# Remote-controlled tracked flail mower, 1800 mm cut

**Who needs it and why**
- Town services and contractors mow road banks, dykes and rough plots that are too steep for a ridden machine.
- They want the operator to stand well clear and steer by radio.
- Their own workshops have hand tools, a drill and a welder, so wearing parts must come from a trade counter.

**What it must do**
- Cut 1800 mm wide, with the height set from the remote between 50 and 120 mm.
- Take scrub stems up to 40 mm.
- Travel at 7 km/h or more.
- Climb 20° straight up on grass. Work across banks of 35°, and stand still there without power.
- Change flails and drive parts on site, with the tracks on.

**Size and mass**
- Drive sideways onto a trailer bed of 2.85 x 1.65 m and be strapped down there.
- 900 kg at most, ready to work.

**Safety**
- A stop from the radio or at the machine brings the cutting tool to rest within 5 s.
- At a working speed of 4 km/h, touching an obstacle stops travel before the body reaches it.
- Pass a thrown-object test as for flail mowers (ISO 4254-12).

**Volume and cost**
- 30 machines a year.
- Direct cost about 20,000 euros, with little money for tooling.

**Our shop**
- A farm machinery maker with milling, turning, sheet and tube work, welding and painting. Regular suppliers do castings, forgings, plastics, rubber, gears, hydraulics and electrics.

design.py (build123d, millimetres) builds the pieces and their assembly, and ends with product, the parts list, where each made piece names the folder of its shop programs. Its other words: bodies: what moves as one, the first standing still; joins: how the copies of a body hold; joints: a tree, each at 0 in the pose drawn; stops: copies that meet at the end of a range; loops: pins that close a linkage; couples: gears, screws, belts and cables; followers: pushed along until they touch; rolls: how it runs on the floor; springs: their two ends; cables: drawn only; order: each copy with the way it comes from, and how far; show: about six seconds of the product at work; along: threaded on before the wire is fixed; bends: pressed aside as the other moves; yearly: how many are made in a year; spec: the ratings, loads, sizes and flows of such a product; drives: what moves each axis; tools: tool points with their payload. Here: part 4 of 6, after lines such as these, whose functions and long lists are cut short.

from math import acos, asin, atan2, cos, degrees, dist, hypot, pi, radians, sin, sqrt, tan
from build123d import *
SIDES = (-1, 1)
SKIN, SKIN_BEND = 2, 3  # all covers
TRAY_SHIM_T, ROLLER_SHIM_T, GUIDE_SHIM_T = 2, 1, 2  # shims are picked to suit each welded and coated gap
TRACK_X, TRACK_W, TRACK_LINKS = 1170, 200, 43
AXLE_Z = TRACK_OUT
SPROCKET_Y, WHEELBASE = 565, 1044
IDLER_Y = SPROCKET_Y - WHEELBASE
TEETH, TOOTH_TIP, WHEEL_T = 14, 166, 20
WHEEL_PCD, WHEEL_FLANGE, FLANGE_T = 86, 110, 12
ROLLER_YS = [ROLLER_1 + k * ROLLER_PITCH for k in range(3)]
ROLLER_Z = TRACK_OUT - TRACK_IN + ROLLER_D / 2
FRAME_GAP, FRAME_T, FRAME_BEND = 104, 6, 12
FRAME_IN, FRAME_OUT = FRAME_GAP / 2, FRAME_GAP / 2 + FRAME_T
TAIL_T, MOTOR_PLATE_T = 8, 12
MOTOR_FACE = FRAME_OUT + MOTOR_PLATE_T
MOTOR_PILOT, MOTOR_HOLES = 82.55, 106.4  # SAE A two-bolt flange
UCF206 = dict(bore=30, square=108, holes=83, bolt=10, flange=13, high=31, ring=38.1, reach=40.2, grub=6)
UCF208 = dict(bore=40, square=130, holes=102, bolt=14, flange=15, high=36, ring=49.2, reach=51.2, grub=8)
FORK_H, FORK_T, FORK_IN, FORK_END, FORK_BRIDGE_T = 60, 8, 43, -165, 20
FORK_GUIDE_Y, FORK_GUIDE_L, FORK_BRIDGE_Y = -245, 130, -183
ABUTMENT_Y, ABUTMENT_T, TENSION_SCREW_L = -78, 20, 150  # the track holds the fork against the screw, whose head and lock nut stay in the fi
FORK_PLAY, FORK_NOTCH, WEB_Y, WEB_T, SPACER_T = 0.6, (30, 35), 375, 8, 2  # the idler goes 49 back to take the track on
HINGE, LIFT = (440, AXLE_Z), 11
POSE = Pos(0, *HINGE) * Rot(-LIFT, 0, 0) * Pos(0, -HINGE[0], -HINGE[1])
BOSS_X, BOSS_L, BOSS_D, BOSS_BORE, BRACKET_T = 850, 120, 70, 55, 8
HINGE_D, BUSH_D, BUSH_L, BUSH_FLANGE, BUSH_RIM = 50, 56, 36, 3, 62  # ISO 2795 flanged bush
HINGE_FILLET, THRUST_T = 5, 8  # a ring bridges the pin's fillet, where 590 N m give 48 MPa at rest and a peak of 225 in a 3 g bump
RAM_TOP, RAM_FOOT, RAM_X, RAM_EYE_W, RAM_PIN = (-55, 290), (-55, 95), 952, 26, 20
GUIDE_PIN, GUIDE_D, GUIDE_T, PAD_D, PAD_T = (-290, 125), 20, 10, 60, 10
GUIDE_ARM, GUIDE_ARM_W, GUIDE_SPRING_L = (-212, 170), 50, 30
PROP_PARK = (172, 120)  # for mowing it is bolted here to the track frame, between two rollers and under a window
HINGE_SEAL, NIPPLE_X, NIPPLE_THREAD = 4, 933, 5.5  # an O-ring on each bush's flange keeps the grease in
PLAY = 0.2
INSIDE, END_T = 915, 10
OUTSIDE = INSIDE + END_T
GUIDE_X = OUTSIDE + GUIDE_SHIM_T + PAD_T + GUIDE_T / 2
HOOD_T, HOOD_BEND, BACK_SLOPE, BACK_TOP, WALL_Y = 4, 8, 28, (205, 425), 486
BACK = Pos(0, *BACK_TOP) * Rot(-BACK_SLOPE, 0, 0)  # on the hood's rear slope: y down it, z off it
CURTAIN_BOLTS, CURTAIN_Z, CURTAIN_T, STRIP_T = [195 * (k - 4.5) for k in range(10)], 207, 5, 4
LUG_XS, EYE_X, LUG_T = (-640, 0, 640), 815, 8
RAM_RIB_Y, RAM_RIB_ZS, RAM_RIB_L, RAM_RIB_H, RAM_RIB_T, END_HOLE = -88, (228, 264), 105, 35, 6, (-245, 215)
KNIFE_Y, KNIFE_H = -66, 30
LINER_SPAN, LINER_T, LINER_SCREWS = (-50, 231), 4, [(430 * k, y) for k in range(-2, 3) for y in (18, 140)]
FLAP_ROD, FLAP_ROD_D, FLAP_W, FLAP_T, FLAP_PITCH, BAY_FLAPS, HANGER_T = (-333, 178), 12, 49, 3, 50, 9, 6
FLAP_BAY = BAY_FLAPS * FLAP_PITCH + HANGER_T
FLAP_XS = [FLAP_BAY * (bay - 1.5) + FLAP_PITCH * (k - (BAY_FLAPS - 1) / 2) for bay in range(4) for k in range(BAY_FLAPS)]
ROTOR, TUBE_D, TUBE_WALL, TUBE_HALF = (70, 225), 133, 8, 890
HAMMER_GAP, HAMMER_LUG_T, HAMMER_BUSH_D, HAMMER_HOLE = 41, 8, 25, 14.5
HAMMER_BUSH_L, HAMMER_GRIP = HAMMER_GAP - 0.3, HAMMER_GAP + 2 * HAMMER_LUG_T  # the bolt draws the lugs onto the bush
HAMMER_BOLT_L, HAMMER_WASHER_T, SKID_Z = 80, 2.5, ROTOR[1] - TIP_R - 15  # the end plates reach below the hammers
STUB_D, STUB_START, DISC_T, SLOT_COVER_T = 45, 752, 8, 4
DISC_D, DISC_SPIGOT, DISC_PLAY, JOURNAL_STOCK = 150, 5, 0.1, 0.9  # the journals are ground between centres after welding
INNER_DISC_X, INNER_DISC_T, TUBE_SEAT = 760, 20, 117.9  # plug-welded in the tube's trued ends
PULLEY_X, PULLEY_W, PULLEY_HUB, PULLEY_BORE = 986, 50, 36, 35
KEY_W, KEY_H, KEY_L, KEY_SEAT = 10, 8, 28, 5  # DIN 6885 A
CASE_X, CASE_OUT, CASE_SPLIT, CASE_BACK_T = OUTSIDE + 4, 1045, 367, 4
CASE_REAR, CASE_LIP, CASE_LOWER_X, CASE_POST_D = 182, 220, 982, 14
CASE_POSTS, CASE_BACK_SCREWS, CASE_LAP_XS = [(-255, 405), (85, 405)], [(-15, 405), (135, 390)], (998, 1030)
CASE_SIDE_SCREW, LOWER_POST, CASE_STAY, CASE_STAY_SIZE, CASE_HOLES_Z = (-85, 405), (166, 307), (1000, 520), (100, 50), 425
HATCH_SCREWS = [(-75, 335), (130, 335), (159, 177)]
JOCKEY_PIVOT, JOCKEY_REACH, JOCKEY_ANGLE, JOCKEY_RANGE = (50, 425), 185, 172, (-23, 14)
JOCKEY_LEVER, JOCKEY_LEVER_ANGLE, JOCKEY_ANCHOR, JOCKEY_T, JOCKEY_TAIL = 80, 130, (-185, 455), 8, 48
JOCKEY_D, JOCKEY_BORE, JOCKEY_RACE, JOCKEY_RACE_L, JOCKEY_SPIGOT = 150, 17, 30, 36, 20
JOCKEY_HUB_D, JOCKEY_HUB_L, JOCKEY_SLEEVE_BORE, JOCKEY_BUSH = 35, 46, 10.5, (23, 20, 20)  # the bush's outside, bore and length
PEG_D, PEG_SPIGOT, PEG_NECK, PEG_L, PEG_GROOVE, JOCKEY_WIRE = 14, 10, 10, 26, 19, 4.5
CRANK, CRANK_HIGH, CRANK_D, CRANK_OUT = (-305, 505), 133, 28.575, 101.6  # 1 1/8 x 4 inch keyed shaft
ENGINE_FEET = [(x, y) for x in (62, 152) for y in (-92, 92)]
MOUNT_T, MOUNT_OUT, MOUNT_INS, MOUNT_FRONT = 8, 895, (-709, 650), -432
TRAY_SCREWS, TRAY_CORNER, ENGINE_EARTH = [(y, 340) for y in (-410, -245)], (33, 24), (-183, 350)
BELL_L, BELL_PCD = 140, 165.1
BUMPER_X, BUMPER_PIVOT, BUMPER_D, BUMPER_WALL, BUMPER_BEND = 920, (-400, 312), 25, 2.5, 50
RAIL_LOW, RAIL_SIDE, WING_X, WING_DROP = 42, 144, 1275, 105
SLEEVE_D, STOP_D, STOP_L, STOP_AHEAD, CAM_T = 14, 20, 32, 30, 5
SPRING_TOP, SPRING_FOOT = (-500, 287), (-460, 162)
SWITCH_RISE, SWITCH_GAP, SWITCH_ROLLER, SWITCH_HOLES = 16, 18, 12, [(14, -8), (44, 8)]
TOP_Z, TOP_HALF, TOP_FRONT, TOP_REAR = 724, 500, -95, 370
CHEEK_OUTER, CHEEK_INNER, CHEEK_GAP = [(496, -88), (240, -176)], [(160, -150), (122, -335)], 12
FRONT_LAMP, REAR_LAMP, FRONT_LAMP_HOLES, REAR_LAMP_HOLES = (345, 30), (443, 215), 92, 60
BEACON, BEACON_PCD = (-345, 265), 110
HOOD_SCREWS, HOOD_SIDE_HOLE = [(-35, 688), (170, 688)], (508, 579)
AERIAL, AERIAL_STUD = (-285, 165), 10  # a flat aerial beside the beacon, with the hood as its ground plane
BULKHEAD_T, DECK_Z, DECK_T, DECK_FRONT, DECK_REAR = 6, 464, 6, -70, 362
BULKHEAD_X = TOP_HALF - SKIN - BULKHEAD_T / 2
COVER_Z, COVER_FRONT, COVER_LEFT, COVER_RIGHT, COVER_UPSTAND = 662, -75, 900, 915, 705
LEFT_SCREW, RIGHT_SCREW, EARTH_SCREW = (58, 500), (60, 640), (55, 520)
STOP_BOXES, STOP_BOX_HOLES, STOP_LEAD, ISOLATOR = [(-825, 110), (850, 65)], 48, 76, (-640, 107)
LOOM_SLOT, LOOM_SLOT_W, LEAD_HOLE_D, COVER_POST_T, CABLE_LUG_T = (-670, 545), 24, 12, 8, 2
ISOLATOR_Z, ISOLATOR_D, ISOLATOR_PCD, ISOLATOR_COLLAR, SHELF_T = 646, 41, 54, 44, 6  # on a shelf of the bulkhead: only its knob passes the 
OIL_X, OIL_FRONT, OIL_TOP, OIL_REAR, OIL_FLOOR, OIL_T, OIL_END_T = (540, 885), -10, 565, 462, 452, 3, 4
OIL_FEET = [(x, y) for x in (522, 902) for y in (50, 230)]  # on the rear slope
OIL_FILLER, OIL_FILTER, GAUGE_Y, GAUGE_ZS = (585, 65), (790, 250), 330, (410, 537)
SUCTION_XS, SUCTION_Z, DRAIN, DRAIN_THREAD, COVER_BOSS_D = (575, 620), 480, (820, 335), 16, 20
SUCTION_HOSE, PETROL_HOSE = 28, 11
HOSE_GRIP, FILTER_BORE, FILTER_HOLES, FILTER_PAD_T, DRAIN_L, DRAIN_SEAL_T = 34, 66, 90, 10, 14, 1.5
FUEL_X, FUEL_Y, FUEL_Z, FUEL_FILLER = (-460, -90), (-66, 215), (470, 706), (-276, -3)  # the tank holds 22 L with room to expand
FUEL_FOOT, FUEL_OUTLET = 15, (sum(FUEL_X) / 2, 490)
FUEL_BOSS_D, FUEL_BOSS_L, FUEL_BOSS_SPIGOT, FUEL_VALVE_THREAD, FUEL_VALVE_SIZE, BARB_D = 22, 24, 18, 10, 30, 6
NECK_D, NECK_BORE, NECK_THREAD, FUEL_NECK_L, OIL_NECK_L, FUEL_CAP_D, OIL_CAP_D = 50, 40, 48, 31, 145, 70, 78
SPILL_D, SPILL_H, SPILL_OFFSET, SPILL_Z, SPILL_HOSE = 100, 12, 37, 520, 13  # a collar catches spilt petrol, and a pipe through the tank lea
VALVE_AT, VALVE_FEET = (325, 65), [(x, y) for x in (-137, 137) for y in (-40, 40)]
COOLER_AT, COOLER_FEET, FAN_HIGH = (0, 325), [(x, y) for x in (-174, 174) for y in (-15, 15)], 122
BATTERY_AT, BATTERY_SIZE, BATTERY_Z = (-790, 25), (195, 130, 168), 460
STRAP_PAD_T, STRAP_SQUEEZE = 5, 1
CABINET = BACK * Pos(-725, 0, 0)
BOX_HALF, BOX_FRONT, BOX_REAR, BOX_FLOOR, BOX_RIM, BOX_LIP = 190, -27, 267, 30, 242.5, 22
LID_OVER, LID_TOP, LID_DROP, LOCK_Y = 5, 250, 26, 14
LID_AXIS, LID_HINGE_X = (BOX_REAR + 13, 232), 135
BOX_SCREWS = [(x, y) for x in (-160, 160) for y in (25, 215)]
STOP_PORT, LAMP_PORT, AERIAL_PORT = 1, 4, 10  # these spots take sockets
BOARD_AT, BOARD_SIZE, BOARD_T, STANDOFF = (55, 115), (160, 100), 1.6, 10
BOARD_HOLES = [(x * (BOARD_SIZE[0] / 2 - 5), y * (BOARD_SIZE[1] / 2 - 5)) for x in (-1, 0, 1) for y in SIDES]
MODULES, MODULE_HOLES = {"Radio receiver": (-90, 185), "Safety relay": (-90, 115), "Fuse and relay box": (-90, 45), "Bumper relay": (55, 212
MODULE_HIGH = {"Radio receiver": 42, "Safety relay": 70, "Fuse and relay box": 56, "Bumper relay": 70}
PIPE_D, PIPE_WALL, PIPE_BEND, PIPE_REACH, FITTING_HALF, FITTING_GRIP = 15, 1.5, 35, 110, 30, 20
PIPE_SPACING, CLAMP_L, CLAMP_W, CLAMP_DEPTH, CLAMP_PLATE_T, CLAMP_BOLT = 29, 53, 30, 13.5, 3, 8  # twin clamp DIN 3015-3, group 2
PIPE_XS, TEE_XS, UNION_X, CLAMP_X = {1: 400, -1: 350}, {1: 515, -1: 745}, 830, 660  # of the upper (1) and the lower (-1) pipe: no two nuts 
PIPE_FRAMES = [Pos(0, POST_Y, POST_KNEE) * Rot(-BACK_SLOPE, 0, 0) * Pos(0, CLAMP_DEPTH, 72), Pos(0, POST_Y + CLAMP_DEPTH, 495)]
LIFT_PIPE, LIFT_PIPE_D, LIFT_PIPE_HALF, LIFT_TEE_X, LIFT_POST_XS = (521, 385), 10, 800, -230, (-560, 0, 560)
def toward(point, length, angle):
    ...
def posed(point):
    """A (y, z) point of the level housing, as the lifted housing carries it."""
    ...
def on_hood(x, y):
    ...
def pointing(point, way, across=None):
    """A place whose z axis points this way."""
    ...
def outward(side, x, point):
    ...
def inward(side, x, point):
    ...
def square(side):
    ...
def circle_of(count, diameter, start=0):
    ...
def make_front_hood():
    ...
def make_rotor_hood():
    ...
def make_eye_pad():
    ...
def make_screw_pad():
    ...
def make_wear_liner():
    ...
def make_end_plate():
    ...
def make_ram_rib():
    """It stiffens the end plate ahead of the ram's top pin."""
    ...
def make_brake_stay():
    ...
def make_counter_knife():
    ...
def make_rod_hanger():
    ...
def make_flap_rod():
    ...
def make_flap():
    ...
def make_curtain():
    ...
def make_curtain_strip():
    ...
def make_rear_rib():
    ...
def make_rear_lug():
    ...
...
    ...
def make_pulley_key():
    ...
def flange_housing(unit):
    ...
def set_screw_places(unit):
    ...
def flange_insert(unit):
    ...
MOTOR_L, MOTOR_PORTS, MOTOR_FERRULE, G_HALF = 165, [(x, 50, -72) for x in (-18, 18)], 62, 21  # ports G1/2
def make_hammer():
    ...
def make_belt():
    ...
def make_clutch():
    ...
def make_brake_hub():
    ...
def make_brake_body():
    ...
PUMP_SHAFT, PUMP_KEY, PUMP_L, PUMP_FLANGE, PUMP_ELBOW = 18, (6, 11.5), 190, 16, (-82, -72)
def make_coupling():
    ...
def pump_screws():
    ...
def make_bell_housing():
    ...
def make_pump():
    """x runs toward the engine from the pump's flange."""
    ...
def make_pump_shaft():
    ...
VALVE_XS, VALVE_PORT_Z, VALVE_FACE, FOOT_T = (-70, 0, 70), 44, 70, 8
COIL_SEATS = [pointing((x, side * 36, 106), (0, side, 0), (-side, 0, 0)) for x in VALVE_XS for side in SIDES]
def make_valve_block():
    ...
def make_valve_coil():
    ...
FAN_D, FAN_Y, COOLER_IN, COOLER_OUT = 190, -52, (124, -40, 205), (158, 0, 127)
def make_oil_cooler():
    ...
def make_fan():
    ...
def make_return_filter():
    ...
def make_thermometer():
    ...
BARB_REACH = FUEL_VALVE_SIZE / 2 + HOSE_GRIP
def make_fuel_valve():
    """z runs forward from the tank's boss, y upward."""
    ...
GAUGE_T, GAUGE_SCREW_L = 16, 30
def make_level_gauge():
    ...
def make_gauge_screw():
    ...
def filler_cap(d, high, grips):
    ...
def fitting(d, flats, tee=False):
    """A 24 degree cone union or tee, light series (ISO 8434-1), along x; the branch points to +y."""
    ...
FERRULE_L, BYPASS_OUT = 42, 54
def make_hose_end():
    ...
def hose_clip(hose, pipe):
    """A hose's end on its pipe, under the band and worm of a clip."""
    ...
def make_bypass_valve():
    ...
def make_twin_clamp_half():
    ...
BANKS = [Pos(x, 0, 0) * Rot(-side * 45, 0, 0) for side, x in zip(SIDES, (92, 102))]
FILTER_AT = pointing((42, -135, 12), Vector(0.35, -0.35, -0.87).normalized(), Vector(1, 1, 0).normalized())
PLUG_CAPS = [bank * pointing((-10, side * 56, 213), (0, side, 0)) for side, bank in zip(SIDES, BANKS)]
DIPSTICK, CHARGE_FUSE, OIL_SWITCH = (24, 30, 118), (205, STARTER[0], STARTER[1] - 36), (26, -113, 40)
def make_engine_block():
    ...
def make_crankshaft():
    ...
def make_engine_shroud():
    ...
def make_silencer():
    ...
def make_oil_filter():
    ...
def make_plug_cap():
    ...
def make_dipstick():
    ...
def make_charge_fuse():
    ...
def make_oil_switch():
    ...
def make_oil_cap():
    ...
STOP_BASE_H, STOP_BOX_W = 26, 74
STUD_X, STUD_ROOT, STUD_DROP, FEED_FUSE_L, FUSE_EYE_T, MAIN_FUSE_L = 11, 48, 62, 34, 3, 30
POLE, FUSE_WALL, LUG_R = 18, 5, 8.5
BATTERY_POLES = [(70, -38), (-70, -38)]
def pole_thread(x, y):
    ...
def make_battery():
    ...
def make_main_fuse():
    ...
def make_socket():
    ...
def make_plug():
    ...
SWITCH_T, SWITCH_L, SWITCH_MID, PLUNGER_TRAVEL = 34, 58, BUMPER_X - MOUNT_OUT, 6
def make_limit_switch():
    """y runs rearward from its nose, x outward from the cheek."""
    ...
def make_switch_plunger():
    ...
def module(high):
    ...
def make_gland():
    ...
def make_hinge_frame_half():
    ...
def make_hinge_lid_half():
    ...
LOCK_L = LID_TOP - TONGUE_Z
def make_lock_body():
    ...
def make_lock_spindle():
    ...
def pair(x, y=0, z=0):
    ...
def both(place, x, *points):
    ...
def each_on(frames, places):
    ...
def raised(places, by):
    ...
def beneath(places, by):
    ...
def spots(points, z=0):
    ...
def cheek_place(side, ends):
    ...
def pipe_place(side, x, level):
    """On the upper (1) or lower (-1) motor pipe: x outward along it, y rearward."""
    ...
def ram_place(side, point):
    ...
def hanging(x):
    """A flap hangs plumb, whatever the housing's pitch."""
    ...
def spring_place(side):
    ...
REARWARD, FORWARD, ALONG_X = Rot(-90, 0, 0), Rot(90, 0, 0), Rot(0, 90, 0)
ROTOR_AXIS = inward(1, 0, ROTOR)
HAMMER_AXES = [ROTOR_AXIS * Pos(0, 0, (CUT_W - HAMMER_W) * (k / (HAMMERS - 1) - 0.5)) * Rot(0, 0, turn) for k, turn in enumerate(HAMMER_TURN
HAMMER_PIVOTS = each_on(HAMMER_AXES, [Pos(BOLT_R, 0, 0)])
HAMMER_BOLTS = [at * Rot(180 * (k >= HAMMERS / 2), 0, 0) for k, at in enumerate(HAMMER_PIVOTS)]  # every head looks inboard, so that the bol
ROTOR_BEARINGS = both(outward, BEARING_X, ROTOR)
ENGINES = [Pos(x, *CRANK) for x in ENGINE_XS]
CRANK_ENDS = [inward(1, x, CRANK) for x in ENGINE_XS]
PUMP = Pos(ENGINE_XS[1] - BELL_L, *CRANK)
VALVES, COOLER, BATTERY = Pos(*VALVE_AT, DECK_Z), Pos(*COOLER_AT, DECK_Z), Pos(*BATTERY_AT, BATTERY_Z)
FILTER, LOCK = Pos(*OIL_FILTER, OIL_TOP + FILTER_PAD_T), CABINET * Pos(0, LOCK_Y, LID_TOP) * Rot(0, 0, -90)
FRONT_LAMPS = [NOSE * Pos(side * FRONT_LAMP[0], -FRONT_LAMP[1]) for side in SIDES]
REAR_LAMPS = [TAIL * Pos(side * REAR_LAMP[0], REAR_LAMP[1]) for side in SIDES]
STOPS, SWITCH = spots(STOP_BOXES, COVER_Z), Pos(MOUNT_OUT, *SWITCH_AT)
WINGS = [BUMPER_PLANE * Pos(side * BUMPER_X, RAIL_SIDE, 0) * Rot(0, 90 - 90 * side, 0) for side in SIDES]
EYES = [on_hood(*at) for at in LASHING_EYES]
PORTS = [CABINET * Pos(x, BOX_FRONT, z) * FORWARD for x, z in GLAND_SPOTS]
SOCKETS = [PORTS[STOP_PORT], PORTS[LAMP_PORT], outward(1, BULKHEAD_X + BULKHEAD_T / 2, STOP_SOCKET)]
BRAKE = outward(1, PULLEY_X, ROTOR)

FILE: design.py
BOARD = CABINET * Pos(*BOARD_AT, BOX_FLOOR + STANDOFF)
PIPES = [(side, level) for side in SIDES for level in (1, -1)]
PIPE_INLETS = [pipe_place(side, PIPE_XS[level], level) * Pos(0, FITTING_GRIP - FITTING_HALF - PIPE_REACH, 0) for side, level in PIPES]
HOSE_ENDS = [pipe_place(side, (UNION_X if level > 0 else TEE_XS[level]) + FITTING_HALF, level) * ALONG_X for side, level in PIPES]
LIFT_UNION_X = LIFT_PIPE_HALF
LIFT_CLAMPS = [Pos(x, *LIFT_PIPE) for x in LIFT_POST_XS]
TWIN_CLAMPS = [pipe_place(side, CLAMP_X, 0) for side in SIDES]
GUIDE_OUT = GUIDE_X + GUIDE_T / 2 + PAD_T
TRAY_FACES = [at for side, x in zip(SIDES, MOUNT_INS) for p in TRAY_SCREWS for at in (outward(side, MOUNT_OUT, p), inward(side, abs(x), p))]
EARTHS = [inward(-1, COVER_RIGHT - SKIN - COVER_POST_T, EARTH_SCREW), *[inward(side, abs(x), ENGINE_EARTH) for side, x in zip(SIDES, MOUNT_INS)]]
BAND_JOINTS = [*case_lip_screws(), *case_lap_screws(), case_tab_screw(), case_stay_screw(), outward(-1, CASE_OUT, CASE_SIDE_SCREW)]
HATCH_JOINTS = [outward(-1, CASE_LOWER_X, at) for at in HATCH_SCREWS]
JOCKEY, JOCKEY_WHEEL = outward(-1, JOCKEY_HUB_X, JOCKEY_PIVOT), outward(-1, PULLEY_X, JOCKEY_AT)
BOSSES = [pointing((side * BOSS_X, *HINGE), (side, 0, 0), (0, 0, 1)) for side in SIDES]
FUEL_BOSS = Pos(FUEL_OUTLET[0], FUEL_Y[0], FUEL_OUTLET[1]) * FORWARD
FUEL_VALVE = FUEL_BOSS * Pos(0, 0, FUEL_BOSS_L)
TANK_BOSSES = [Pos(DRAIN[0], OIL_REAR, DRAIN[1]) * REARWARD, THERMOMETER]
LAMP_HOLES = (each_on(FRONT_LAMPS, spots(circle_of(2, FRONT_LAMP_HOLES))) + each_on(REAR_LAMPS, spots(circle_of(2, REAR_LAMP_HOLES)))
              + each_on([TOP * Pos(*BEACON)], spots(circle_of(3, BEACON_PCD, 90))))
STUDS = each_on([Pos(*ISOLATOR, ISOLATOR_Z - STUD_ROOT)], pair(STUD_X))

ON_HOUSING = {
    "Rotor hood": [Pos()],
    "Front hood": [Pos()],
    "End plate": pair(INSIDE + END_T / 2),
    "Brake stay": [Pos(OUTSIDE, *ROTOR)],
    "Ram rib": [Pos(side * OUTSIDE, RAM_RIB_Y, z) * Rot(0, 90 - 90 * side, 0) for side in SIDES for z in RAM_RIB_ZS],
    "Counter knife": [on_hood(0, KNIFE_Y) * Pos(0, 0, -HOOD_T)],
    "Wear liner": [Pos()],
    "Liner screw": beneath([on_hood(*at) for at in LINER_SCREWS], HOOD_T + LINER_T),
    "Screw pad": [on_hood(*at) for at in LINER_SCREWS] + beneath(each_on([BACK], spots(OIL_FEET)), HOOD_T) + [Pos(x, WALL_Y - HOOD_T, CURTAIN_Z) * FORWARD for x in CURTAIN_BOLTS],
    "Rod hanger": [Pos(k * FLAP_BAY, 0, 0) for k in (-1, 0, 1)],
    "Rear rib": [Pos()],
    "Rear lug": [Pos(x, 0, 0) for x in LUG_XS],
    "Tie eye": pair(EYE_X),
    "Outer cheek": pair(MOUNT_OUT - MOUNT_T / 2),
    "Inner cheek": [Pos(x + side * MOUNT_T / 2, 0, 0) for side, x in zip(SIDES, MOUNT_INS)],
    "Bulkhead": pair(BULKHEAD_X),
    "Isolator shelf": [Pos(0, 0, ISOLATOR_Z)],
    "Deck": [Pos(0, 0, DECK_Z)],
    "Battery tray": [Pos(BATTERY_AT[0], 0, 0)],
    "Strap nut": beneath(each_on([BATTERY], spots(STRAP_FEET)), 4),
    "Cover post": [Pos(SKIN + COVER_POST_T / 2 - COVER_RIGHT, 0, 0)],
    "Cabinet rail": [CABINET * Pos(x, 0, BOX_FLOOR / 2) for x, _ in BOX_SCREWS[::2]],
    "Right pipe post": [Pos(-CLAMP_X, 0, 0)],
    "Left pipe post": [Pos(CLAMP_X, 0, 0)],
    "Lift pipe post": [Pos(x, LIFT_PIPE[0] - LIFT_CLAMP_DEPTH, 0) for x in LIFT_POST_XS],
    "Hinge boss": BOSSES,
    "Grease nipple": each_on(BOSSES, [Pos(BOSS_D / 2, 0, NIPPLE_X - BOSS_X) * ALONG_X * Rot(0, 0, 30)]),
    "Hinge seal": each_on(BOSSES, [Pos(0, 0, -(BUSH_FLANGE + PLAY) / 2), Pos(0, 0, BOSS_L + (BUSH_FLANGE + PLAY) / 2)]),
    "Boss bracket": pair(BOSS_X + 10),
    "Hinge bush": both(outward, BOSS_X - BUSH_FLANGE, HINGE) + both(inward, BOSS_X + BOSS_L + BUSH_FLANGE, HINGE),
    "Ram top pin": both(outward, INSIDE, RAM_TOP),
    "Top pin washer": both(outward, RAM_PIN_X + RAM_JOURNAL, RAM_TOP),
    "Top pin screw": both(outward, RAM_PIN_X + RAM_JOURNAL + 4, RAM_TOP),
    "Guide pin": both(outward, INSIDE, GUIDE_PIN),
    "Guide shim": both(outward, OUTSIDE, GUIDE_PIN),
    "Guide pad": both(outward, OUTSIDE + GUIDE_SHIM_T, GUIDE_PIN) + both(outward, GUIDE_OUT - PAD_T, GUIDE_PIN),
    "Spring seat": both(outward, GUIDE_OUT, GUIDE_PIN),
    "Guide spring": both(outward, GUIDE_OUT + 4, GUIDE_PIN),
    "Spring cap": both(outward, OUTSIDE + GUIDE_STACK, GUIDE_PIN),
    "Guide nut": both(outward, OUTSIDE + GUIDE_STACK + SPRING_CAP_T, GUIDE_PIN),
    "Eye bolt": EYES[:2] + each_on(EYES[2:], [Rot(0, 0, 90)]),
    "Eye pad": beneath(EYES, HOOD_T),
    "Flap rod": [outward(1, 0, FLAP_ROD)],
    "Flap": [hanging(x) for x in FLAP_XS],
    "Rod washer": both(outward, OUTSIDE, FLAP_ROD),
    "Rod screw": both(outward, OUTSIDE + 1.6, FLAP_ROD),
    "Curtain": [Pos(0, WALL_Y + CURTAIN_T / 2, CURTAIN_Z)],
    "Curtain strip": [Pos(0, WALL_Y + CURTAIN_T + STRIP_T / 2, CURTAIN_Z)],
    "Curtain bolt": [Pos(x, WALL_Y + CURTAIN_T + STRIP_T, CURTAIN_Z) * REARWARD for x in CURTAIN_BOLTS],

    "Rotor tube": [ROTOR_AXIS],
    "Rotor end disc": both(outward, TUBE_HALF - DISC_SPIGOT, ROTOR),
    "Rotor inner disc": both(outward, INNER_DISC_X, ROTOR),
    "Drive stub": [outward(-1, STUB_START, ROTOR)],
    "Rotor stub": [outward(1, STUB_START, ROTOR)],
    "Hammer lug": each_on(HAMMER_AXES, [Pos(0, 0, side * (HAMMER_GAP + HAMMER_LUG_T) / 2) for side in SIDES]),
    "Hammer": HAMMER_PIVOTS,
    "Hammer bush": raised(HAMMER_BOLTS, -HAMMER_GAP / 2),
    "Hammer bolt": raised(HAMMER_BOLTS, HAMMER_GRIP / 2),
    "Hammer washer": beneath(HAMMER_BOLTS, HAMMER_GRIP / 2),
    "Hammer nut": beneath(HAMMER_BOLTS, HAMMER_GRIP / 2 + HAMMER_WASHER_T),
    "Slot cover": pair(OUTSIDE + SLOT_COVER_T / 2, *ROTOR),
    "Rotor bearing housing": ROTOR_BEARINGS,
    "Rotor bearing insert": ROTOR_BEARINGS,
    "Rotor bearing bolt": beneath(each_on(ROTOR_BEARINGS, spots(square(UCF208["holes"]))), SLOT_COVER_T + END_T),
    "Rotor bearing nut": each_on(ROTOR_BEARINGS, spots(square(UCF208["holes"]), UCF208["flange"])),
    "Rotor set screw": each_on(ROTOR_BEARINGS, set_screw_places(UCF208)),
    "Pulley key": [outward(-1, KEY_MID, ROTOR) * Pos(PULLEY_BORE / 2 - KEY_SEAT, 0, 0)],
    "Rotor pulley": [outward(-1, PULLEY_X, ROTOR)],
    "Pulley washer": [outward(-1, PULLEY_X + PULLEY_HUB, ROTOR), CRANK_ENDS[0] * Pos(0, 0, CRANK_OUT + 0.4)],
    "Pulley screw": [outward(-1, PULLEY_X + PULLEY_HUB + 6, ROTOR), CRANK_ENDS[0] * Pos(0, 0, CRANK_OUT + 6.4)],
    "Brake key": [BRAKE * Pos(PULLEY_BORE / 2 - KEY_SEAT, 0, KEY_MID - PULLEY_X)],
    "Brake hub": [BRAKE],
    "Brake body": [BRAKE],
    "Brake washer": raised([BRAKE], PULLEY_HUB),
    "Brake screw": raised([BRAKE], PULLEY_HUB + 6),
    "Clutch": CRANK_ENDS[:1],
    "Belt": [outward(1, -PULLEY_X - PULLEY_W, (0, 0))],
    "Jockey arm": [Pos(JOCKEY_T / 2 - JOCKEY_OUT, 0, 0)],
    "Jockey hub": [JOCKEY],
    "Jockey bush": [JOCKEY * Pos(0, 0, z) for z in (1, JOCKEY_HUB_L - JOCKEY_BUSH[2] - 1)],
    "Jockey sleeve": raised([JOCKEY], -PLAY),
    "Jockey washer": raised([JOCKEY], JOCKEY_HUB_L + PLAY),
    "Jockey screw": raised([JOCKEY], JOCKEY_HUB_L + PLAY + 2.5),
    "Jockey axle": [outward(-1, JOCKEY_OUT - JOCKEY_T, JOCKEY_AT)],
    "Jockey race": [JOCKEY_WHEEL],
    "Jockey wheel": [JOCKEY_WHEEL],
    "Race washer": raised([JOCKEY_WHEEL], JOCKEY_RACE_L),
    "Race screw": raised([JOCKEY_WHEEL], JOCKEY_RACE_L + 4),
    "Spring peg": [outward(-1, OUTSIDE, JOCKEY_ANCHOR), inward(-1, JOCKEY_OUT - JOCKEY_T + CASE_BACK_T, JOCKEY_HOOK)],
    "Jockey spring": [Pos(-CASE_X - PEG_GROOVE, *toward(JOCKEY_ANCHOR, -HOOK_REACH, JOCKEY_PULL)) * Rot(JOCKEY_PULL - 90, 0, 0) * Rot(0, 0, 90)],
    "Case back": [Pos()],
    "Case floor": [Pos()],
    "Case post": [outward(-1, OUTSIDE, at) for at in CASE_POSTS],
    "Lower post": [outward(-1, CASE_LOWER_X - SKIN, LOWER_POST)],
    "Case stay": [case_stay_screw()],
    "Case hatch": [Pos()],
    "Hatch screw": raised(HATCH_JOINTS, SKIN),
    "Hatch nut": beneath(HATCH_JOINTS, SKIN),
    "Case back screw": [outward(-1, CASE_X, at) for at in CASE_BACK_SCREWS],
    "Case band": [Pos()],
    "Case side": [Pos()],
    "Lower band": [Pos()],
    "Lower side": [Pos()],
    "Case screw": [outward(-1, CASE_OUT + SKIN, at) for at in (*CASE_POSTS, LOWER_POST)],
    "Band screw": raised(BAND_JOINTS, SKIN),
    "Band nut": beneath(BAND_JOINTS, SKIN),

    "Engine block": ENGINES,
    "Crankshaft": ENGINES,
    "Engine shroud": ENGINES,
    "Silencer": ENGINES,
    "Oil filter": each_on(ENGINES, [FILTER_AT]),
    "Oil cap": each_on(ENGINES, [BANKS[1] * Pos(0, -54, 288)]),
    "Oil switch": each_on(ENGINES, [Pos(*OIL_SWITCH)]),
    "Plug cap": each_on(ENGINES, PLUG_CAPS),
    "Dipstick": each_on(ENGINES, [Pos(*DIPSTICK)]),
    "Charge fuse": each_on(ENGINES, [Pos(*CHARGE_FUSE)]),
    "Tray shim": [Pos(x + side * (MOUNT_T + TRAY_SHIM_T / 2), 0, 0) for side, x in zip(SIDES, MOUNT_INS)],
    "Right tray": [ENGINES[0] * Pos(0, 0, -CRANK_HIGH)],
    "Left tray": [ENGINES[1] * Pos(0, 0, -CRANK_HIGH)],
    "Engine screw": beneath(each_on(ENGINES, spots(ENGINE_FEET)), CRANK_HIGH + MOUNT_T),
    "Tray washer": TRAY_FACES,
    "Tray screw": raised(TRAY_FACES, 1.6),
    "Coupling": CRANK_ENDS[1:],
    "Bell housing": CRANK_ENDS[1:],
    "Bell screw": each_on(CRANK_ENDS[1:], spots(circle_of(4, BELL_PCD, 45), 12)),
    "Pump": [PUMP],
    "Pump shaft": [PUMP],
    "Pump screw": each_on(CRANK_ENDS[1:], spots(pump_screws(), BELL_L + PUMP_FLANGE)),

    "Bumper hoop": [BUMPER_PLANE],
    "Bumper arm": pair(BUMPER_X),
    "Bumper stop": both(outward, MOUNT_OUT, *bumper_stops()),
    "Bumper stop screw": both(outward, MOUNT_OUT + STOP_L, *bumper_stops()),
    "Bumper rail": [BUMPER_PLANE * Pos(0, RAIL_LOW, 0)],
    "Bumper wing": WINGS,
    "Spring tab": pair(BUMPER_X, *SPRING_TOP),
    "Bumper cam": [Pos(BUMPER_X, *BUMPER_PIVOT)],
    "Tube cap": each_on(pair(BUMPER_X, *ARM_POINTS[0][1:]), [REARWARD]) + each_on(WINGS, [Pos(*WING_POINTS[-1]) * FORWARD]),
    "Bumper sleeve": both(outward, MOUNT_OUT, BUMPER_PIVOT),
    "Bumper washer": both(outward, MOUNT_OUT + SLEEVE_L, BUMPER_PIVOT),
    "Bumper bolt": both(outward, MOUNT_OUT + SLEEVE_L + 2, BUMPER_PIVOT),
    "Bumper nut": both(inward, MOUNT_OUT - MOUNT_T, BUMPER_PIVOT),
    "Bumper spring": [spring_place(side) for side in SIDES],
    "Limit switch": [SWITCH],
    "Switch plunger": [SWITCH * Pos(SWITCH_MID, 0, 0)],
    "Switch screw": [SWITCH * outward(1, SWITCH_T, at) for at in SWITCH_HOLES],

    "Oil tank floor": [Pos()],
    "Oil tank shell": [Pos()],
    "Oil tank inner end": [Pos(OIL_X[0] + OIL_END_T / 2, 0, 0)],
    "Oil tank outer end": [Pos(OIL_X[1] - OIL_END_T / 2, 0, 0)],
    "Oil neck": [Pos(*OIL_FILLER, OIL_TOP - OIL_T)],
    "Suction pipe": [Pos(x, 0, 0) for x in SUCTION_XS],
    "Suction clip": [Pos(x, *SUCTION_POINTS[0][1:]) * Rot(0, 180, 0) * REARWARD for x in SUCTION_XS],
    "Filter pad": [Pos(*OIL_FILTER, OIL_TOP)],
    "Drain boss": raised(TANK_BOSSES, -OIL_T),
    "Drain seal": raised(TANK_BOSSES, DRAIN_L),
    "Drain plug": raised(TANK_BOSSES[:1], DRAIN_L + DRAIN_SEAL_T),
    "Thermometer": raised(TANK_BOSSES[1:], DRAIN_L + DRAIN_SEAL_T),
    "Cover boss": [outward(1, OIL_X[1], LEFT_SCREW)],
    "Tank screw": each_on([BACK], spots(OIL_FEET, OIL_T)),
    "Level gauge": [outward(1, OIL_X[1], (GAUGE_Y, sum(GAUGE_ZS) / 2))],
    "Gauge screw": [outward(1, OIL_X[1] + GAUGE_T, (GAUGE_Y, z)) for z in GAUGE_ZS],
    "Gauge nut": [inward(1, OIL_X[1] - OIL_END_T, (GAUGE_Y, z)) for z in GAUGE_ZS],
    "Return filter": [FILTER],
    "Breather cap": [Pos(*OIL_FILLER, OIL_TOP + OIL_NECK_L - NECK_THREAD_L)],
    "Fuel tub": [Pos()],
    "Fuel lid": [Pos(0, 0, FUEL_Z[1])],
    "Fuel end": [Pos(x, sum(FUEL_Y) / 2, DECK_Z) * Rot(0, 0, turn) for x, turn in zip(FUEL_X, (180, 0))],
    "Fuel neck": [Pos(*FUEL_FILLER, FUEL_Z[1])],
    "Fuel pipe": [Pos(FUEL_OUTLET[0], 0, 0)],
    "Spill collar": [Pos(*FUEL_FILLER, FUEL_Z[1] + SKIN)],
    "Spill pipe": [Pos()],
    "Spill clip": [Pos(*SPILL_POINTS[-1]) * FORWARD],
    "Fuel boss": raised([FUEL_BOSS], -SKIN),
    "Fuel valve": [FUEL_VALVE],
    "Petrol clip": [FUEL_VALVE * Pos(side * BARB_REACH, 0, FUEL_VALVE_SIZE / 2) * Rot(0, -90 * side, 0) for side in SIDES],
    "Fuel cap": [Pos(*FUEL_FILLER, FUEL_Z[1] + SKIN + FUEL_NECK_L - NECK_THREAD_L)],
    "Foot screw": spots(fuel_feet(), DECK_Z + SKIN),
    "Valve block": [VALVES],

    "Valve coil": each_on([VALVES], COIL_SEATS),
    "Oil cooler": [COOLER],
    "Fan": [COOLER * Pos(0, FAN_Y, FAN_HIGH) * REARWARD],
    "Unit screw": [frame * at for frame, points in ((VALVES, VALVE_FEET), (COOLER, COOLER_FEET), (FILTER, circle_of(2, FILTER_HOLES, 90))) for at in spots(points, FOOT_T)],
    "Battery": [BATTERY],
    "Battery strap": [BATTERY],
    "Strap pad": raised([BATTERY], BATTERY_SIZE[2] - STRAP_SQUEEZE),
    "Strap screw": each_on([BATTERY], spots(STRAP_FEET, SKIN)),
    "Main fuse": [BATTERY * Pos(*BATTERY_POLES[0], BATTERY_SIZE[2])],
    "Pole screw": [BATTERY * Pos(*pole_thread(*BATTERY_POLES[0])[1]) * Pos(0, FUSE_WALL, 0) * REARWARD],
    "Earth lug": EARTHS,
    "Earth screw": raised(EARTHS, CABLE_LUG_T),

    "Cabinet shell": [CABINET],
    "Cabinet side": [CABINET * Pos(side * (BOX_HALF - SKIN / 2), BOX_MID) * Rot(0, 0, 90 - 90 * side) * Pos(0, -BOX_MID) for side in SIDES],
    "Plate nut": each_on([CABINET], both(inward, BOX_HALF - SKIN, *PLATE_SCREWS)),
    "Plate gasket": each_on([CABINET], pair(BOX_HALF + PLATE_GASKET_T / 2)),
    "Blanking plate": each_on([CABINET], pair(BOX_HALF + PLATE_GAP + SKIN / 2)),
    "Plate screw": each_on([CABINET], both(outward, BOX_HALF + PLATE_GAP + SKIN, *PLATE_SCREWS)),
    "Cabinet screw": each_on([CABINET], spots(BOX_SCREWS, BOX_FLOOR + SKIN)),
    "Standoff": each_on([BOARD], spots(BOARD_HOLES, -STANDOFF)),
    "Valve board": [BOARD],
    "Board screw": each_on([BOARD], spots(BOARD_HOLES, BOARD_T)),
    **{name: [CABINET * Pos(*at, BOX_FLOOR + SKIN)] for name, at in MODULES.items()},
    "Module screw": each_on([CABINET], spots(module_screws(), BOX_FLOOR + SKIN + 4)),
    "Module nut": beneath(each_on([CABINET], spots(module_screws(), BOX_FLOOR)), 0),
    "Gland": [port for k, port in enumerate(PORTS) if k not in (STOP_PORT, LAMP_PORT, AERIAL_PORT)],
    "Gland nut": beneath(PORTS, SKIN) + beneath(SOCKETS[-1:], BULKHEAD_T),
    "Socket": SOCKETS,
    "Plug": SOCKETS,
    "Aerial socket": [PORTS[AERIAL_PORT]],
    "Aerial plug": [PORTS[AERIAL_PORT]],
    "Cabinet lid": [CABINET],
    "Lid gasket": [CABINET * Pos(0, 0, LID_TOP - SKIN - GASKET_T)],
    "Hinge frame half": each_on([CABINET], pair(LID_HINGE_X, *LID_AXIS)),
    "Hinge lid half": each_on([CABINET], pair(LID_HINGE_X, *LID_AXIS)),
    "Lid hinge screw": [CABINET * Pos(x, BOX_REAR + 3, z) * REARWARD for x, z in lid_hinge_screws()],
    "Lid hinge nut": [CABINET * Pos(x, BOX_REAR - SKIN, z) * FORWARD for x, z in lid_hinge_screws()],
    "Lock body": [LOCK],
    "Lock spindle": [LOCK],
    "Lock nut": beneath([LOCK], SKIN),
    "Lock tongue": raised([LOCK], -LOCK_L),
    "Tongue washer": beneath([LOCK], LOCK_L + TONGUE_T),
    "Tongue screw": beneath([LOCK], LOCK_L + TONGUE_T + TONGUE_WASHER_T),

    "Pipe elbow": [pipe_place(side, 0, 1) for side in SIDES],
    "Long elbow": [pipe_place(side, 0, -1) for side in SIDES],
    "Motor pipe": [pipe_place(side, (TEE_XS[1] + UNION_X - PIPE_L) / 2, 1) * ALONG_X for side in SIDES],
    "Pipe tee": [pipe_place(side, TEE_XS[level], level) for side, level in PIPES],
    "Pipe union": each_on(PIPE_INLETS, [Rot(0, 0, 90)]) + [pipe_place(side, UNION_X, 1) for side in SIDES],
    "Hose end": HOSE_ENDS,
    "Bypass valve": [PIPE_FRAMES[side > 0] * Pos(side * (TEE_XS[1] + BYPASS_SPAN / 2), BYPASS_OUT, 0) * Rot(0, side * degrees(atan2(PIPE_SPACING, BYPASS_SPAN)), 0) for side in SIDES],
    "Twin clamp half": each_on(TWIN_CLAMPS, [Pos(), Rot(180, 0, 0)]),
    "Twin clamp plate": each_on(TWIN_CLAMPS, [Pos(0, CLAMP_DEPTH, 0) * REARWARD]),
    "Twin clamp screw": each_on(TWIN_CLAMPS, [Pos(0, CLAMP_DEPTH + CLAMP_PLATE_T, 0) * REARWARD]),
    "Right lift pipe": [outward(-1, FITTING_HALF - FITTING_GRIP - LIFT_TEE_X, LIFT_PIPE)],
    "Left lift pipe": [outward(1, FITTING_HALF - FITTING_GRIP + LIFT_TEE_X, LIFT_PIPE)],
    "Lift tee": [Pos(LIFT_TEE_X, *LIFT_PIPE) * Rot(0, 0, 180)],
    "Lift union": pair(LIFT_UNION_X, *LIFT_PIPE),
    "Pipe clamp": LIFT_CLAMPS,
    "Pipe clamp screw": each_on(LIFT_CLAMPS, [Pos(0, LIFT_CLAMP_DEPTH, LIFT_CLAMP_SCREW) * REARWARD]),

    "Centre hood": [Pos()],
    "Hood side": pair(TOP_HALF - SKIN / 2),
    "Right nose cheek": [cheek_place(-1, CHEEK_OUTER)],
    "Left nose cheek": [cheek_place(1, CHEEK_OUTER)],
    "Neck cheek": [cheek_place(side, CHEEK_INNER) for side in SIDES],
    "Front lamp": FRONT_LAMPS,
    "Rear lamp": REAR_LAMPS,
    "Beacon base": [TOP * Pos(*BEACON)],
    "Beacon lens": [TOP * Pos(*BEACON, 32)],
    "Aerial": [TOP * Pos(*AERIAL)],
    "Aerial nut": beneath([TOP * Pos(*AERIAL)], SKIN),
    "Lamp screw": raised(LAMP_HOLES, 5),
    "Lamp nut": beneath(LAMP_HOLES, SKIN),
    "Right cover": [Pos()],
    "Right cover side": [Pos(SKIN / 2 - COVER_RIGHT, 0, 0)],
    "Left cover": [Pos()],
    "Left cover side": [Pos(COVER_LEFT - SKIN / 2, 0, 0)],
    "Cover screw": both(outward, TOP_HALF + SKIN, *HOOD_SCREWS) + [outward(-1, COVER_RIGHT, RIGHT_SCREW), outward(1, COVER_LEFT, LEFT_SCREW)],
    "Stop base": STOPS,
    "Stop cover": [box * Pos(0, 0, STOP_BASE_H) * Rot(0, 0, -90 * side) for side, box in zip(SIDES, STOPS)],
    "Stop button": raised(STOPS, STOP_BASE_H + 36),
    "Stop screw": beneath(each_on(STOPS, spots(circle_of(2, STOP_BOX_HOLES))), SKIN),
    "Isolator": [Pos(*ISOLATOR, ISOLATOR_Z)],
    "Isolator screw": spots(moved(circle_of(2, ISOLATOR_PCD), ISOLATOR), ISOLATOR_Z + 4),
    "Feed fuse": STUDS[1:],
    "Stud lug": beneath(STUDS[:1], 0),
    "Stud nut": beneath(STUDS[:1], CABLE_LUG_T) + beneath(STUDS[1:], FUSE_EYE_T),
    "Lead grommet": each_on(STOPS, [Pos(0, STOP_LEAD, 0)]),
}

UNITS = [Pos(side * TRACK_X, 0, 0) for side in SIDES]
SPROCKETS = both(outward, TRACK_X, (SPROCKET_Y, AXLE_Z))
IDLERS = both(outward, TRACK_X, (IDLER_Y, AXLE_Z))
ROLLERS = both(outward, TRACK_X, *[(y, ROLLER_Z) for y in ROLLER_YS])
MOTORS = [pointing((side * (TRACK_X - MOTOR_FACE), SPROCKET_Y, AXLE_Z), (side, 0, 0), (0, side, 0)) for side in SIDES]
TAIL_BEARINGS = raised(SPROCKETS, FRAME_OUT + TAIL_T)
WHEEL_SCREWS = spots(circle_of(4, WHEEL_PCD, 45), WHEEL_T / 2)
IDLER_BEARINGS = each_on(IDLERS, [Pos(0, 0, -IDLER_HUB_L / 2), Pos(0, 0, IDLER_HUB_L / 2 - B6205[2])])
ROLLER_BEARINGS = each_on(ROLLERS, [Pos(0, 0, -ROLLER_L / 2), Pos(0, 0, ROLLER_L / 2 - B6204[2])])

ON_TRACKS = {
    "Frame inner": pair(TRACK_X - FRAME_IN - FRAME_T / 2),
    "Right frame outer": UNITS[:1],
    "Left frame outer": UNITS[1:],
    "Tail plate": pair(TRACK_X + FRAME_OUT + TAIL_T / 2),
    "Motor plate": pair(TRACK_X - FRAME_OUT - MOTOR_PLATE_T / 2),
    "Frame web": pair(TRACK_X, WEB_Y),
    "Fork guide": each_on(UNITS, [Pos(0, FORK_GUIDE_Y, AXLE_Z + side * (FORK_H / 2 + FORK_PLAY + FRAME_T / 2)) for side in SIDES]),
    "Abutment": pair(TRACK_X, ABUTMENT_Y, AXLE_Z),
    "Hinge pin": both(outward, HINGE_PIN_X, HINGE),
    "Thrust ring": both(outward, HINGE_PIN_X + HINGE_JOURNAL - THRUST_T, HINGE),
    "Hinge washer": both(inward, HINGE_PIN_X, HINGE),
    "Hinge screw": both(inward, HINGE_PIN_X - 6, HINGE),
    "Ram foot pin": both(outward, RAM_PIN_X, RAM_FOOT),
    "Foot pin washer": both(inward, RAM_PIN_X, RAM_FOOT),
    "Foot pin screw": both(inward, RAM_PIN_X - 4, RAM_FOOT),
    "Ram barrel": [ram_place(side, posed(RAM_TOP)) for side in SIDES],
    "Ram rod": [ram_place(side, RAM_FOOT) for side in SIDES],
    "Guide plate": pair(GUIDE_X),
    "Guide arm": both(outward, GUIDE_X + GUIDE_T / 2, GUIDE_ARM),
    "Prop screw": both(outward, TRACK_X + FRAME_OUT, PROP_PARK),
    "Prop nut": both(inward, TRACK_X + FRAME_IN, PROP_PARK),
    "Fork cheek": each_on(UNITS, [Pos(side * (FORK_IN + FORK_T / 2), IDLER_Y, AXLE_Z) * Rot(0, 90 - 90 * side, 0) for side in SIDES]),
    "Fork bridge": pair(TRACK_X, FORK_BRIDGE_Y, AXLE_Z),
    "Tension screw": each_on(pair(TRACK_X, FORK_BRIDGE_Y + FORK_BRIDGE_T / 2 + TENSION_SCREW_L, AXLE_Z), [REARWARD]),
    "Tension nut": each_on(pair(TRACK_X, ABUTMENT_Y + ABUTMENT_T / 2, AXLE_Z), [REARWARD]),
    "Idler": IDLERS,
    "Idler hub": raised(IDLERS, -IDLER_HUB_L / 2),
    "Idler screw": each_on(IDLERS, WHEEL_SCREWS),
    "Idler axle": raised(IDLERS, -FORK_IN),
    "Idler inner ring": IDLER_BEARINGS,
    "Idler outer ring": IDLER_BEARINGS,
    "Idler spacer": each_on(IDLERS, [Pos(0, 0, -FORK_IN), Pos(0, 0, IDLER_HUB_L / 2)]),
    "Axle screw": each_on(IDLERS, [Pos(0, 0, FORK_IN + FORK_T), *beneath([Pos()], FORK_IN + FORK_T)]),
    "Roller": raised(ROLLERS, -ROLLER_L / 2),
    "Roller axle": raised(ROLLERS, -ROLLER_SPAN / 2),
    "Roller shim": each_on(ROLLERS, [Pos(0, 0, -FRAME_IN), Pos(0, 0, ROLLER_SPAN / 2)]),
    "Roller inner ring": ROLLER_BEARINGS,
    "Roller outer ring": ROLLER_BEARINGS,
    "Roller spacer": each_on(ROLLERS, [Pos(0, 0, -ROLLER_SPAN / 2), Pos(0, 0, ROLLER_L / 2)]),
    "Roller bolt": beneath(ROLLERS, FRAME_OUT),
    "Roller washer": raised(ROLLERS, FRAME_OUT),
    "Roller nut": raised(ROLLERS, FRAME_OUT + 3),
    "Sprocket": SPROCKETS,
    "Sprocket hub": raised(SPROCKETS, HUB_START),
    "Sprocket screw": each_on(SPROCKETS, WHEEL_SCREWS),
    "Sprocket stub": raised(SPROCKETS, HUB_END - STUB_SPIGOT),
    "Stub screw": raised(SPROCKETS, STUB_END - STUB_RECESS[1]),
    "Hub spacer": raised(SPROCKETS, SHAFT_COLLAR - MOTOR_FACE),
    "Tail bearing housing": TAIL_BEARINGS,
    "Tail bearing insert": TAIL_BEARINGS,
    "Tail bearing screw": each_on(TAIL_BEARINGS, spots(square(UCF206["holes"]), UCF206["flange"])),
    "Tail nut": beneath(each_on(TAIL_BEARINGS, spots(square(UCF206["holes"]))), TAIL_T),
    "Tail set screw": each_on(TAIL_BEARINGS, set_screw_places(UCF206)),
    "Track motor": MOTORS,
    "Motor hose end": [motor * Pos(*at) * REARWARD for side, motor in zip(SIDES, MOTORS) for at in MOTOR_PORTS[::-side]],
    "Motor shaft": raised(SPROCKETS, -MOTOR_FACE),
    "Motor screw": beneath(each_on(MOTORS, spots(circle_of(2, MOTOR_HOLES))), 15),
    "Track": pair(TRACK_X, SPROCKET_Y - WHEELBASE / 2, AXLE_Z),
}
PLACES = {**{name: each_on([POSE], places) for name, places in ON_HOUSING.items()}, **ON_TRACKS}


def copies(name, piece):
    return [piece.moved(place) for place in PLACES[name]]


if __name__ == "__main__":
    assembly = Compound(children=[
        *copies("Rotor hood", make_rotor_hood()),  # Rotor hood
        *copies("Front hood", make_front_hood()),  # Front hood
        *copies("End plate", make_end_plate()),  # End plate
        *copies("Brake stay", make_brake_stay()),  # Brake stay
        *copies("Ram rib", make_ram_rib()),  # Ram rib
        *copies("Counter knife", make_counter_knife()),  # Counter knife
        *copies("Wear liner", make_wear_liner()),  # Wear liner
        *copies("Liner screw", hex_bolt(8, 16)),  # Liner screw
        *copies("Screw pad", make_screw_pad()),  # Screw pad
        *copies("Rod hanger", make_rod_hanger()),  # Rod hanger
        *copies("Rear rib", make_rear_rib()),  # Rear rib
        *copies("Rear lug", make_rear_lug()),  # Rear lug
        *copies("Tie eye", make_tie_eye()),  # Tie eye
        *copies("Outer cheek", make_outer_cheek()),  # Outer cheek
        *copies("Inner cheek", make_inner_cheek()),  # Inner cheek
        *copies("Bulkhead", make_bulkhead()),  # Bulkhead
        *copies("Isolator shelf", make_isolator_shelf()),  # Isolator shelf
        *copies("Deck", make_deck()),  # Deck
        *copies("Battery tray", make_battery_tray()),  # Battery tray
        *copies("Strap nut", weld_nut(6)),  # Strap nut
        *copies("Cover post", make_cover_post()),  # Cover post
        *copies("Cabinet rail", make_cabinet_rail()),  # Cabinet rail
        *copies("Right pipe post", make_right_pipe_post()),  # Right pipe post
        *copies("Left pipe post", make_left_pipe_post()),  # Left pipe post
        *copies("Lift pipe post", make_lift_pipe_post()),  # Lift pipe post
        *copies("Hinge boss", make_hinge_boss()),  # Hinge boss
        *copies("Boss bracket", make_boss_bracket()),  # Boss bracket
        *copies("Hinge bush", make_hinge_bush()),  # Hinge bush
        *copies("Hinge seal", make_hinge_seal()),  # Hinge seal
        *copies("Grease nipple", make_grease_nipple()),  # Grease nipple
        *copies("Ram top pin", make_ram_top_pin()),  # Ram top pin
        *copies("Top pin washer", make_pin_washer()),  # Top pin washer
        *copies("Top pin screw", hex_bolt(8, 20)),  # Top pin screw
        *copies("Guide pin", make_guide_pin()),  # Guide pin
        *copies("Guide shim", make_guide_shim()),  # Guide shim
        *copies("Guide pad", make_guide_pad()),  # Guide pad
        *copies("Spring seat", make_spring_seat()),  # Spring seat
        *copies("Guide spring", make_guide_spring()),  # Guide spring
        *copies("Spring cap", make_spring_cap()),  # Spring cap
        *copies("Guide nut", lock_nut(12)),  # Guide nut
        *copies("Eye bolt", make_eye_bolt()),  # Eye bolt
        *copies("Eye pad", make_eye_pad()),  # Eye pad
        *copies("Flap rod", make_flap_rod()),  # Flap rod
        *copies("Flap", make_flap()),  # Flap
        *copies("Rod washer", washer(18, 6.4, 1.6)),  # Rod washer
        *copies("Rod screw", hex_bolt(6, 16)),  # Rod screw
        *copies("Curtain", make_curtain()),  # Curtain
        *copies("Curtain strip", make_curtain_strip()),  # Curtain strip
        *copies("Curtain bolt", hex_bolt(8, 20)),  # Curtain bolt
        *copies("Rotor tube", make_rotor_tube()),  # Rotor tube
        *copies("Rotor end disc", make_rotor_end_disc()),  # Rotor end disc
        *copies("Rotor inner disc", make_rotor_inner_disc()),  # Rotor inner disc
        *copies("Drive stub", make_drive_stub()),  # Drive stub
        *copies("Rotor stub", make_rotor_stub()),  # Rotor stub
        *copies("Hammer lug", make_hammer_lug()),  # Hammer lug
        *copies("Hammer", make_hammer()),  # Hammer
        *copies("Hammer bush", make_hammer_bush()),  # Hammer bush
        *copies("Hammer bolt", hex_bolt(14, HAMMER_BOLT_L)),  # Hammer bolt
        *copies("Hammer washer", washer(28, 15, HAMMER_WASHER_T)),  # Hammer washer
        *copies("Hammer nut", lock_nut(14)),  # Hammer nut
        *copies("Slot cover", make_slot_cover()),  # Slot cover
        *copies("Rotor bearing housing", flange_housing(UCF208)),  # Rotor bearing housing
        *copies("Rotor bearing insert", flange_insert(UCF208)),  # Rotor bearing insert
        *copies("Rotor bearing bolt", hex_bolt(14, 50)),  # Rotor bearing bolt
        *copies("Rotor bearing nut", lock_nut(14)),  # Rotor bearing nut
        *copies("Rotor set screw", threaded_rod(8, 8)),  # Rotor set screw
        *copies("Pulley key", make_pulley_key()),  # Pulley key
        *copies("Rotor pulley", make_rotor_pulley()),  # Rotor pulley
        *copies("Pulley washer", make_pulley_washer()),  # Pulley washer
        *copies("Pulley screw", hex_bolt(12, 30)),  # Pulley screw
        *copies("Brake key", make_pulley_key()),  # Brake key
        *copies("Brake hub", make_brake_hub()),  # Brake hub
        *copies("Brake body", make_brake_body()),  # Brake body
        *copies("Brake washer", make_pulley_washer()),  # Brake washer
        *copies("Brake screw", hex_bolt(12, 30)),  # Brake screw
        *copies("Clutch", make_clutch()),  # Clutch
        *copies("Belt", make_belt()),  # Belt
        *copies("Jockey arm", make_jockey_arm()),  # Jockey arm
        *copies("Jockey hub", make_jockey_hub()),  # Jockey hub
        *copies("Jockey bush", make_jockey_bush()),  # Jockey bush
        *copies("Jockey sleeve", make_jockey_sleeve()),  # Jockey sleeve
        *copies("Jockey washer", washer(30, 10.5, 2.5)),  # Jockey washer
        *copies("Jockey screw", hex_bolt(10, 65)),  # Jockey screw
        *copies("Jockey axle", make_jockey_axle()),  # Jockey axle
        *copies("Jockey race", make_jockey_race()),  # Jockey race
        *copies("Jockey wheel", make_jockey_wheel()),  # Jockey wheel
        *copies("Race washer", make_pin_washer()),  # Race washer
        *copies("Race screw", hex_bolt(8, 20)),  # Race screw
        *copies("Spring peg", make_spring_peg()),  # Spring peg
        *copies("Jockey spring", make_jockey_spring()),  # Jockey spring
        *copies("Case back", make_case_back()),  # Case back
        *copies("Case floor", make_case_floor()),  # Case floor
        *copies("Case post", make_case_post()),  # Case post
        *copies("Lower post", make_lower_post()),  # Lower post
        *copies("Case stay", make_case_stay()),  # Case stay
        *copies("Case hatch", make_case_hatch()),  # Case hatch
        *copies("Hatch screw", pan_screw(4, 8)),  # Hatch screw
        *copies("Hatch nut", clinch_nut(4)),  # Hatch nut
        *copies("Case back screw", hex_bolt(8, 16)),  # Case back screw
        *copies("Case band", make_case_band()),  # Case band
        *copies("Case side", make_case_side()),  # Case side
        *copies("Lower band", make_lower_band()),  # Lower band
        *copies("Lower side", make_lower_side()),  # Lower side
        *copies("Case screw", hex_bolt(6, 16)),  # Case screw
        *copies("Band screw", cap_screw(5, 8)),  # Band screw
        *copies("Band nut", clinch_nut(5)),  # Band nut
        *copies("Engine block", make_engine_block()),  # Engine block
        *copies("Crankshaft", make_crankshaft()),  # Crankshaft
        *copies("Engine shroud", make_engine_shroud()),  # Engine shroud
        *copies("Silencer", make_silencer()),  # Silencer
        *copies("Oil filter", make_oil_filter()),  # Oil filter
        *copies("Oil cap", make_oil_cap()),  # Oil cap
        *copies("Oil switch", make_oil_switch()),  # Oil switch
        *copies("Plug cap", make_plug_cap()),  # Plug cap
        *copies("Dipstick", make_dipstick()),  # Dipstick
        *copies("Charge fuse", make_charge_fuse()),  # Charge fuse
        *copies("Tray shim", make_tray_shim()),  # Tray shim
        *copies("Right tray", make_right_tray()),  # Right tray
        *copies("Left tray", make_left_tray()),  # Left tray
        *copies("Engine screw", hex_bolt(10, 25)),  # Engine screw
        *copies("Tray washer", washer(16, 8.4, 1.6)),  # Tray washer
        *copies("Tray screw", hex_bolt(8, 20)),  # Tray screw
        *copies("Coupling", make_coupling()),  # Coupling
        *copies("Bell housing", make_bell_housing()),  # Bell housing
        *copies("Bell screw", cap_screw(8, 30)),  # Bell screw
        *copies("Pump", make_pump()),  # Pump
        *copies("Pump shaft", make_pump_shaft()),  # Pump shaft
        *copies("Pump screw", cap_screw(8, 30)),  # Pump screw
        *copies("Bumper hoop", make_bumper_hoop()),  # Bumper hoop
        *copies("Bumper arm", make_bumper_arm()),  # Bumper arm
        *copies("Bumper stop", make_bumper_stop()),  # Bumper stop
        *copies("Bumper stop screw", cap_screw(8, 40)),  # Bumper stop screw
        *copies("Bumper rail", make_bumper_rail()),  # Bumper rail
        *copies("Bumper wing", make_bumper_wing()),  # Bumper wing
        *copies("Spring tab", make_spring_tab()),  # Spring tab
        *copies("Bumper cam", make_bumper_cam()),  # Bumper cam
        *copies("Tube cap", make_tube_cap()),  # Tube cap
        *copies("Bumper sleeve", make_bumper_sleeve()),  # Bumper sleeve
        *copies("Bumper washer", washer(24, 8.4, 2)),  # Bumper washer
        *copies("Bumper bolt", hex_bolt(8, 60)),  # Bumper bolt
        *copies("Bumper nut", lock_nut(8)),  # Bumper nut
        *copies("Bumper spring", make_bumper_spring()),  # Bumper spring
        *copies("Limit switch", make_limit_switch()),  # Limit switch
        *copies("Switch plunger", make_switch_plunger()),  # Switch plunger
        *copies("Switch screw", cap_screw(4, 40)),  # Switch screw
        *copies("Oil tank floor", make_oil_tank_floor()),  # Oil tank floor
        *copies("Oil tank shell", make_oil_tank_shell()),  # Oil tank shell
        *copies("Oil tank inner end", make_oil_tank_inner_end()),  # Oil tank inner end
        *copies("Oil tank outer end", make_oil_tank_outer_end()),  # Oil tank outer end
        *copies("Oil neck", make_oil_neck()),  # Oil neck
        *copies("Suction pipe", make_suction_pipe()),  # Suction pipe
        *copies("Suction clip", hose_clip(SUCTION_HOSE, SUCTION_PIPE["d"])),  # Suction clip
        *copies("Filter pad", make_filter_pad()),  # Filter pad
        *copies("Drain boss", make_drain_boss()),  # Drain boss
        *copies("Drain seal", washer(22, 16.2, DRAIN_SEAL_T)),  # Drain seal
        *copies("Drain plug", hex_bolt(16, 20)),  # Drain plug
        *copies("Thermometer", make_thermometer()),  # Thermometer
        *copies("Cover boss", make_cover_boss()),  # Cover boss
        *copies("Tank screw", cap_screw(8, 16)),  # Tank screw
        *copies("Level gauge", make_level_gauge()),  # Level gauge
        *copies("Gauge screw", make_gauge_screw()),  # Gauge screw
        *copies("Gauge nut", weld_nut(10)),  # Gauge nut
        *copies("Return filter", make_return_filter()),  # Return filter
        *copies("Breather cap", filler_cap(OIL_CAP_D, 30, 12)),  # Breather cap
        *copies("Fuel tub", make_fuel_tub()),  # Fuel tub
        *copies("Fuel lid", make_fuel_lid()),  # Fuel lid
        *copies("Fuel end", make_fuel_end()),  # Fuel end
        *copies("Fuel neck", make_fuel_neck()),  # Fuel neck
        *copies("Fuel pipe", make_fuel_pipe()),  # Fuel pipe
        *copies("Spill collar", make_spill_collar()),  # Spill collar
        *copies("Spill pipe", make_spill_pipe()),  # Spill pipe
        *copies("Spill clip", hose_clip(SPILL_HOSE, FUEL_PIPE["d"])),  # Spill clip
        *copies("Fuel boss", make_fuel_boss()),  # Fuel boss
        *copies("Fuel valve", make_fuel_valve()),  # Fuel valve
        *copies("Petrol clip", hose_clip(PETROL_HOSE, BARB_D)),  # Petrol clip
        *copies("Fuel cap", filler_cap(FUEL_CAP_D, 18, 24)),  # Fuel cap
        *copies("Foot screw", cap_screw(6, 8)),  # Foot screw

        *copies("Valve block", make_valve_block()),  # Valve block
        *copies("Valve coil", make_valve_coil()),  # Valve coil
        *copies("Oil cooler", make_oil_cooler()),  # Oil cooler
        *copies("Fan", make_fan()),  # Fan
        *copies("Unit screw", cap_screw(6, 16)),  # Unit screw
        *copies("Battery", make_battery()),  # Battery
        *copies("Battery strap", make_battery_strap()),  # Battery strap
        *copies("Strap pad", make_strap_pad()),  # Strap pad
        *copies("Strap screw", cap_screw(6, 12)),  # Strap screw
        *copies("Main fuse", make_main_fuse()),  # Main fuse
        *copies("Pole screw", hex_bolt(6, 12)),  # Pole screw
        *copies("Earth lug", washer(2 * LUG_R, 8.4, CABLE_LUG_T)),  # Earth lug
        *copies("Earth screw", hex_bolt(8, 10)),  # Earth screw
        *copies("Cabinet shell", make_cabinet_shell()),  # Cabinet shell
        *copies("Cabinet side", make_cabinet_side()),  # Cabinet side
        *copies("Plate nut", clinch_nut(4, closed=True)),  # Plate nut
        *copies("Plate gasket", make_plate_gasket()),  # Plate gasket
        *copies("Blanking plate", make_blanking_plate()),  # Blanking plate
        *copies("Plate screw", pan_screw(4, 12)),  # Plate screw
        *copies("Cabinet screw", cap_screw(6, 12)),  # Cabinet screw
        *copies("Standoff", washer(4.2, 3, STANDOFF)),  # Standoff
        *copies("Valve board", make_valve_board()),  # Valve board
        *copies("Board screw", pan_screw(3, 6)),  # Board screw
        *copies("Radio receiver", module(MODULE_HIGH["Radio receiver"])),  # Radio receiver
        *copies("Safety relay", module(MODULE_HIGH["Safety relay"])),  # Safety relay
        *copies("Bumper relay", module(MODULE_HIGH["Bumper relay"])),  # Bumper relay
        *copies("Fuse and relay box", module(MODULE_HIGH["Fuse and relay box"])),  # Fuse and relay box
        *copies("Module screw", pan_screw(4, 12)),  # Module screw
        *copies("Module nut", clinch_nut(4, closed=True)),  # Module nut
        *copies("Gland", make_gland()),  # Gland
        *copies("Gland nut", hex_nut(16, 22, 5)),  # Gland nut
        *copies("Socket", make_socket()),  # Socket
        *copies("Plug", make_plug()),  # Plug
        *copies("Aerial socket", make_socket()),  # Aerial socket
        *copies("Aerial plug", make_plug()),  # Aerial plug
        *copies("Cabinet lid", make_cabinet_lid()),  # Cabinet lid
        *copies("Lid gasket", make_lid_gasket()),  # Lid gasket
        *copies("Hinge frame half", make_hinge_frame_half()),  # Hinge frame half
        *copies("Hinge lid half", make_hinge_lid_half()),  # Hinge lid half
        *copies("Lid hinge screw", cap_screw(5, 10)),  # Lid hinge screw
        *copies("Lid hinge nut", clinch_nut(5, closed=True)),  # Lid hinge nut
        *copies("Lock body", make_lock_body()),  # Lock body
        *copies("Lock spindle", make_lock_spindle()),  # Lock spindle
        *copies("Lock nut", hex_nut(22, 27, 5)),  # Lock nut
        *copies("Lock tongue", make_lock_tongue()),  # Lock tongue
        *copies("Tongue washer", washer(15, 5.3, TONGUE_WASHER_T)),  # Tongue washer
        *copies("Tongue screw", cap_screw(5, 10)),  # Tongue screw
        *copies("Pipe elbow", make_pipe_elbow()),  # Pipe elbow
        *copies("Long elbow", make_long_elbow()),  # Long elbow
        *copies("Motor pipe", make_motor_pipe()),  # Motor pipe
        *copies("Pipe tee", fitting(PIPE_D, 27, tee=True)),  # Pipe tee
        *copies("Pipe union", fitting(PIPE_D, 27)),  # Pipe union
        *copies("Hose end", make_hose_end()),  # Hose end
        *copies("Bypass valve", make_bypass_valve()),  # Bypass valve
        *copies("Twin clamp half", make_twin_clamp_half()),  # Twin clamp half
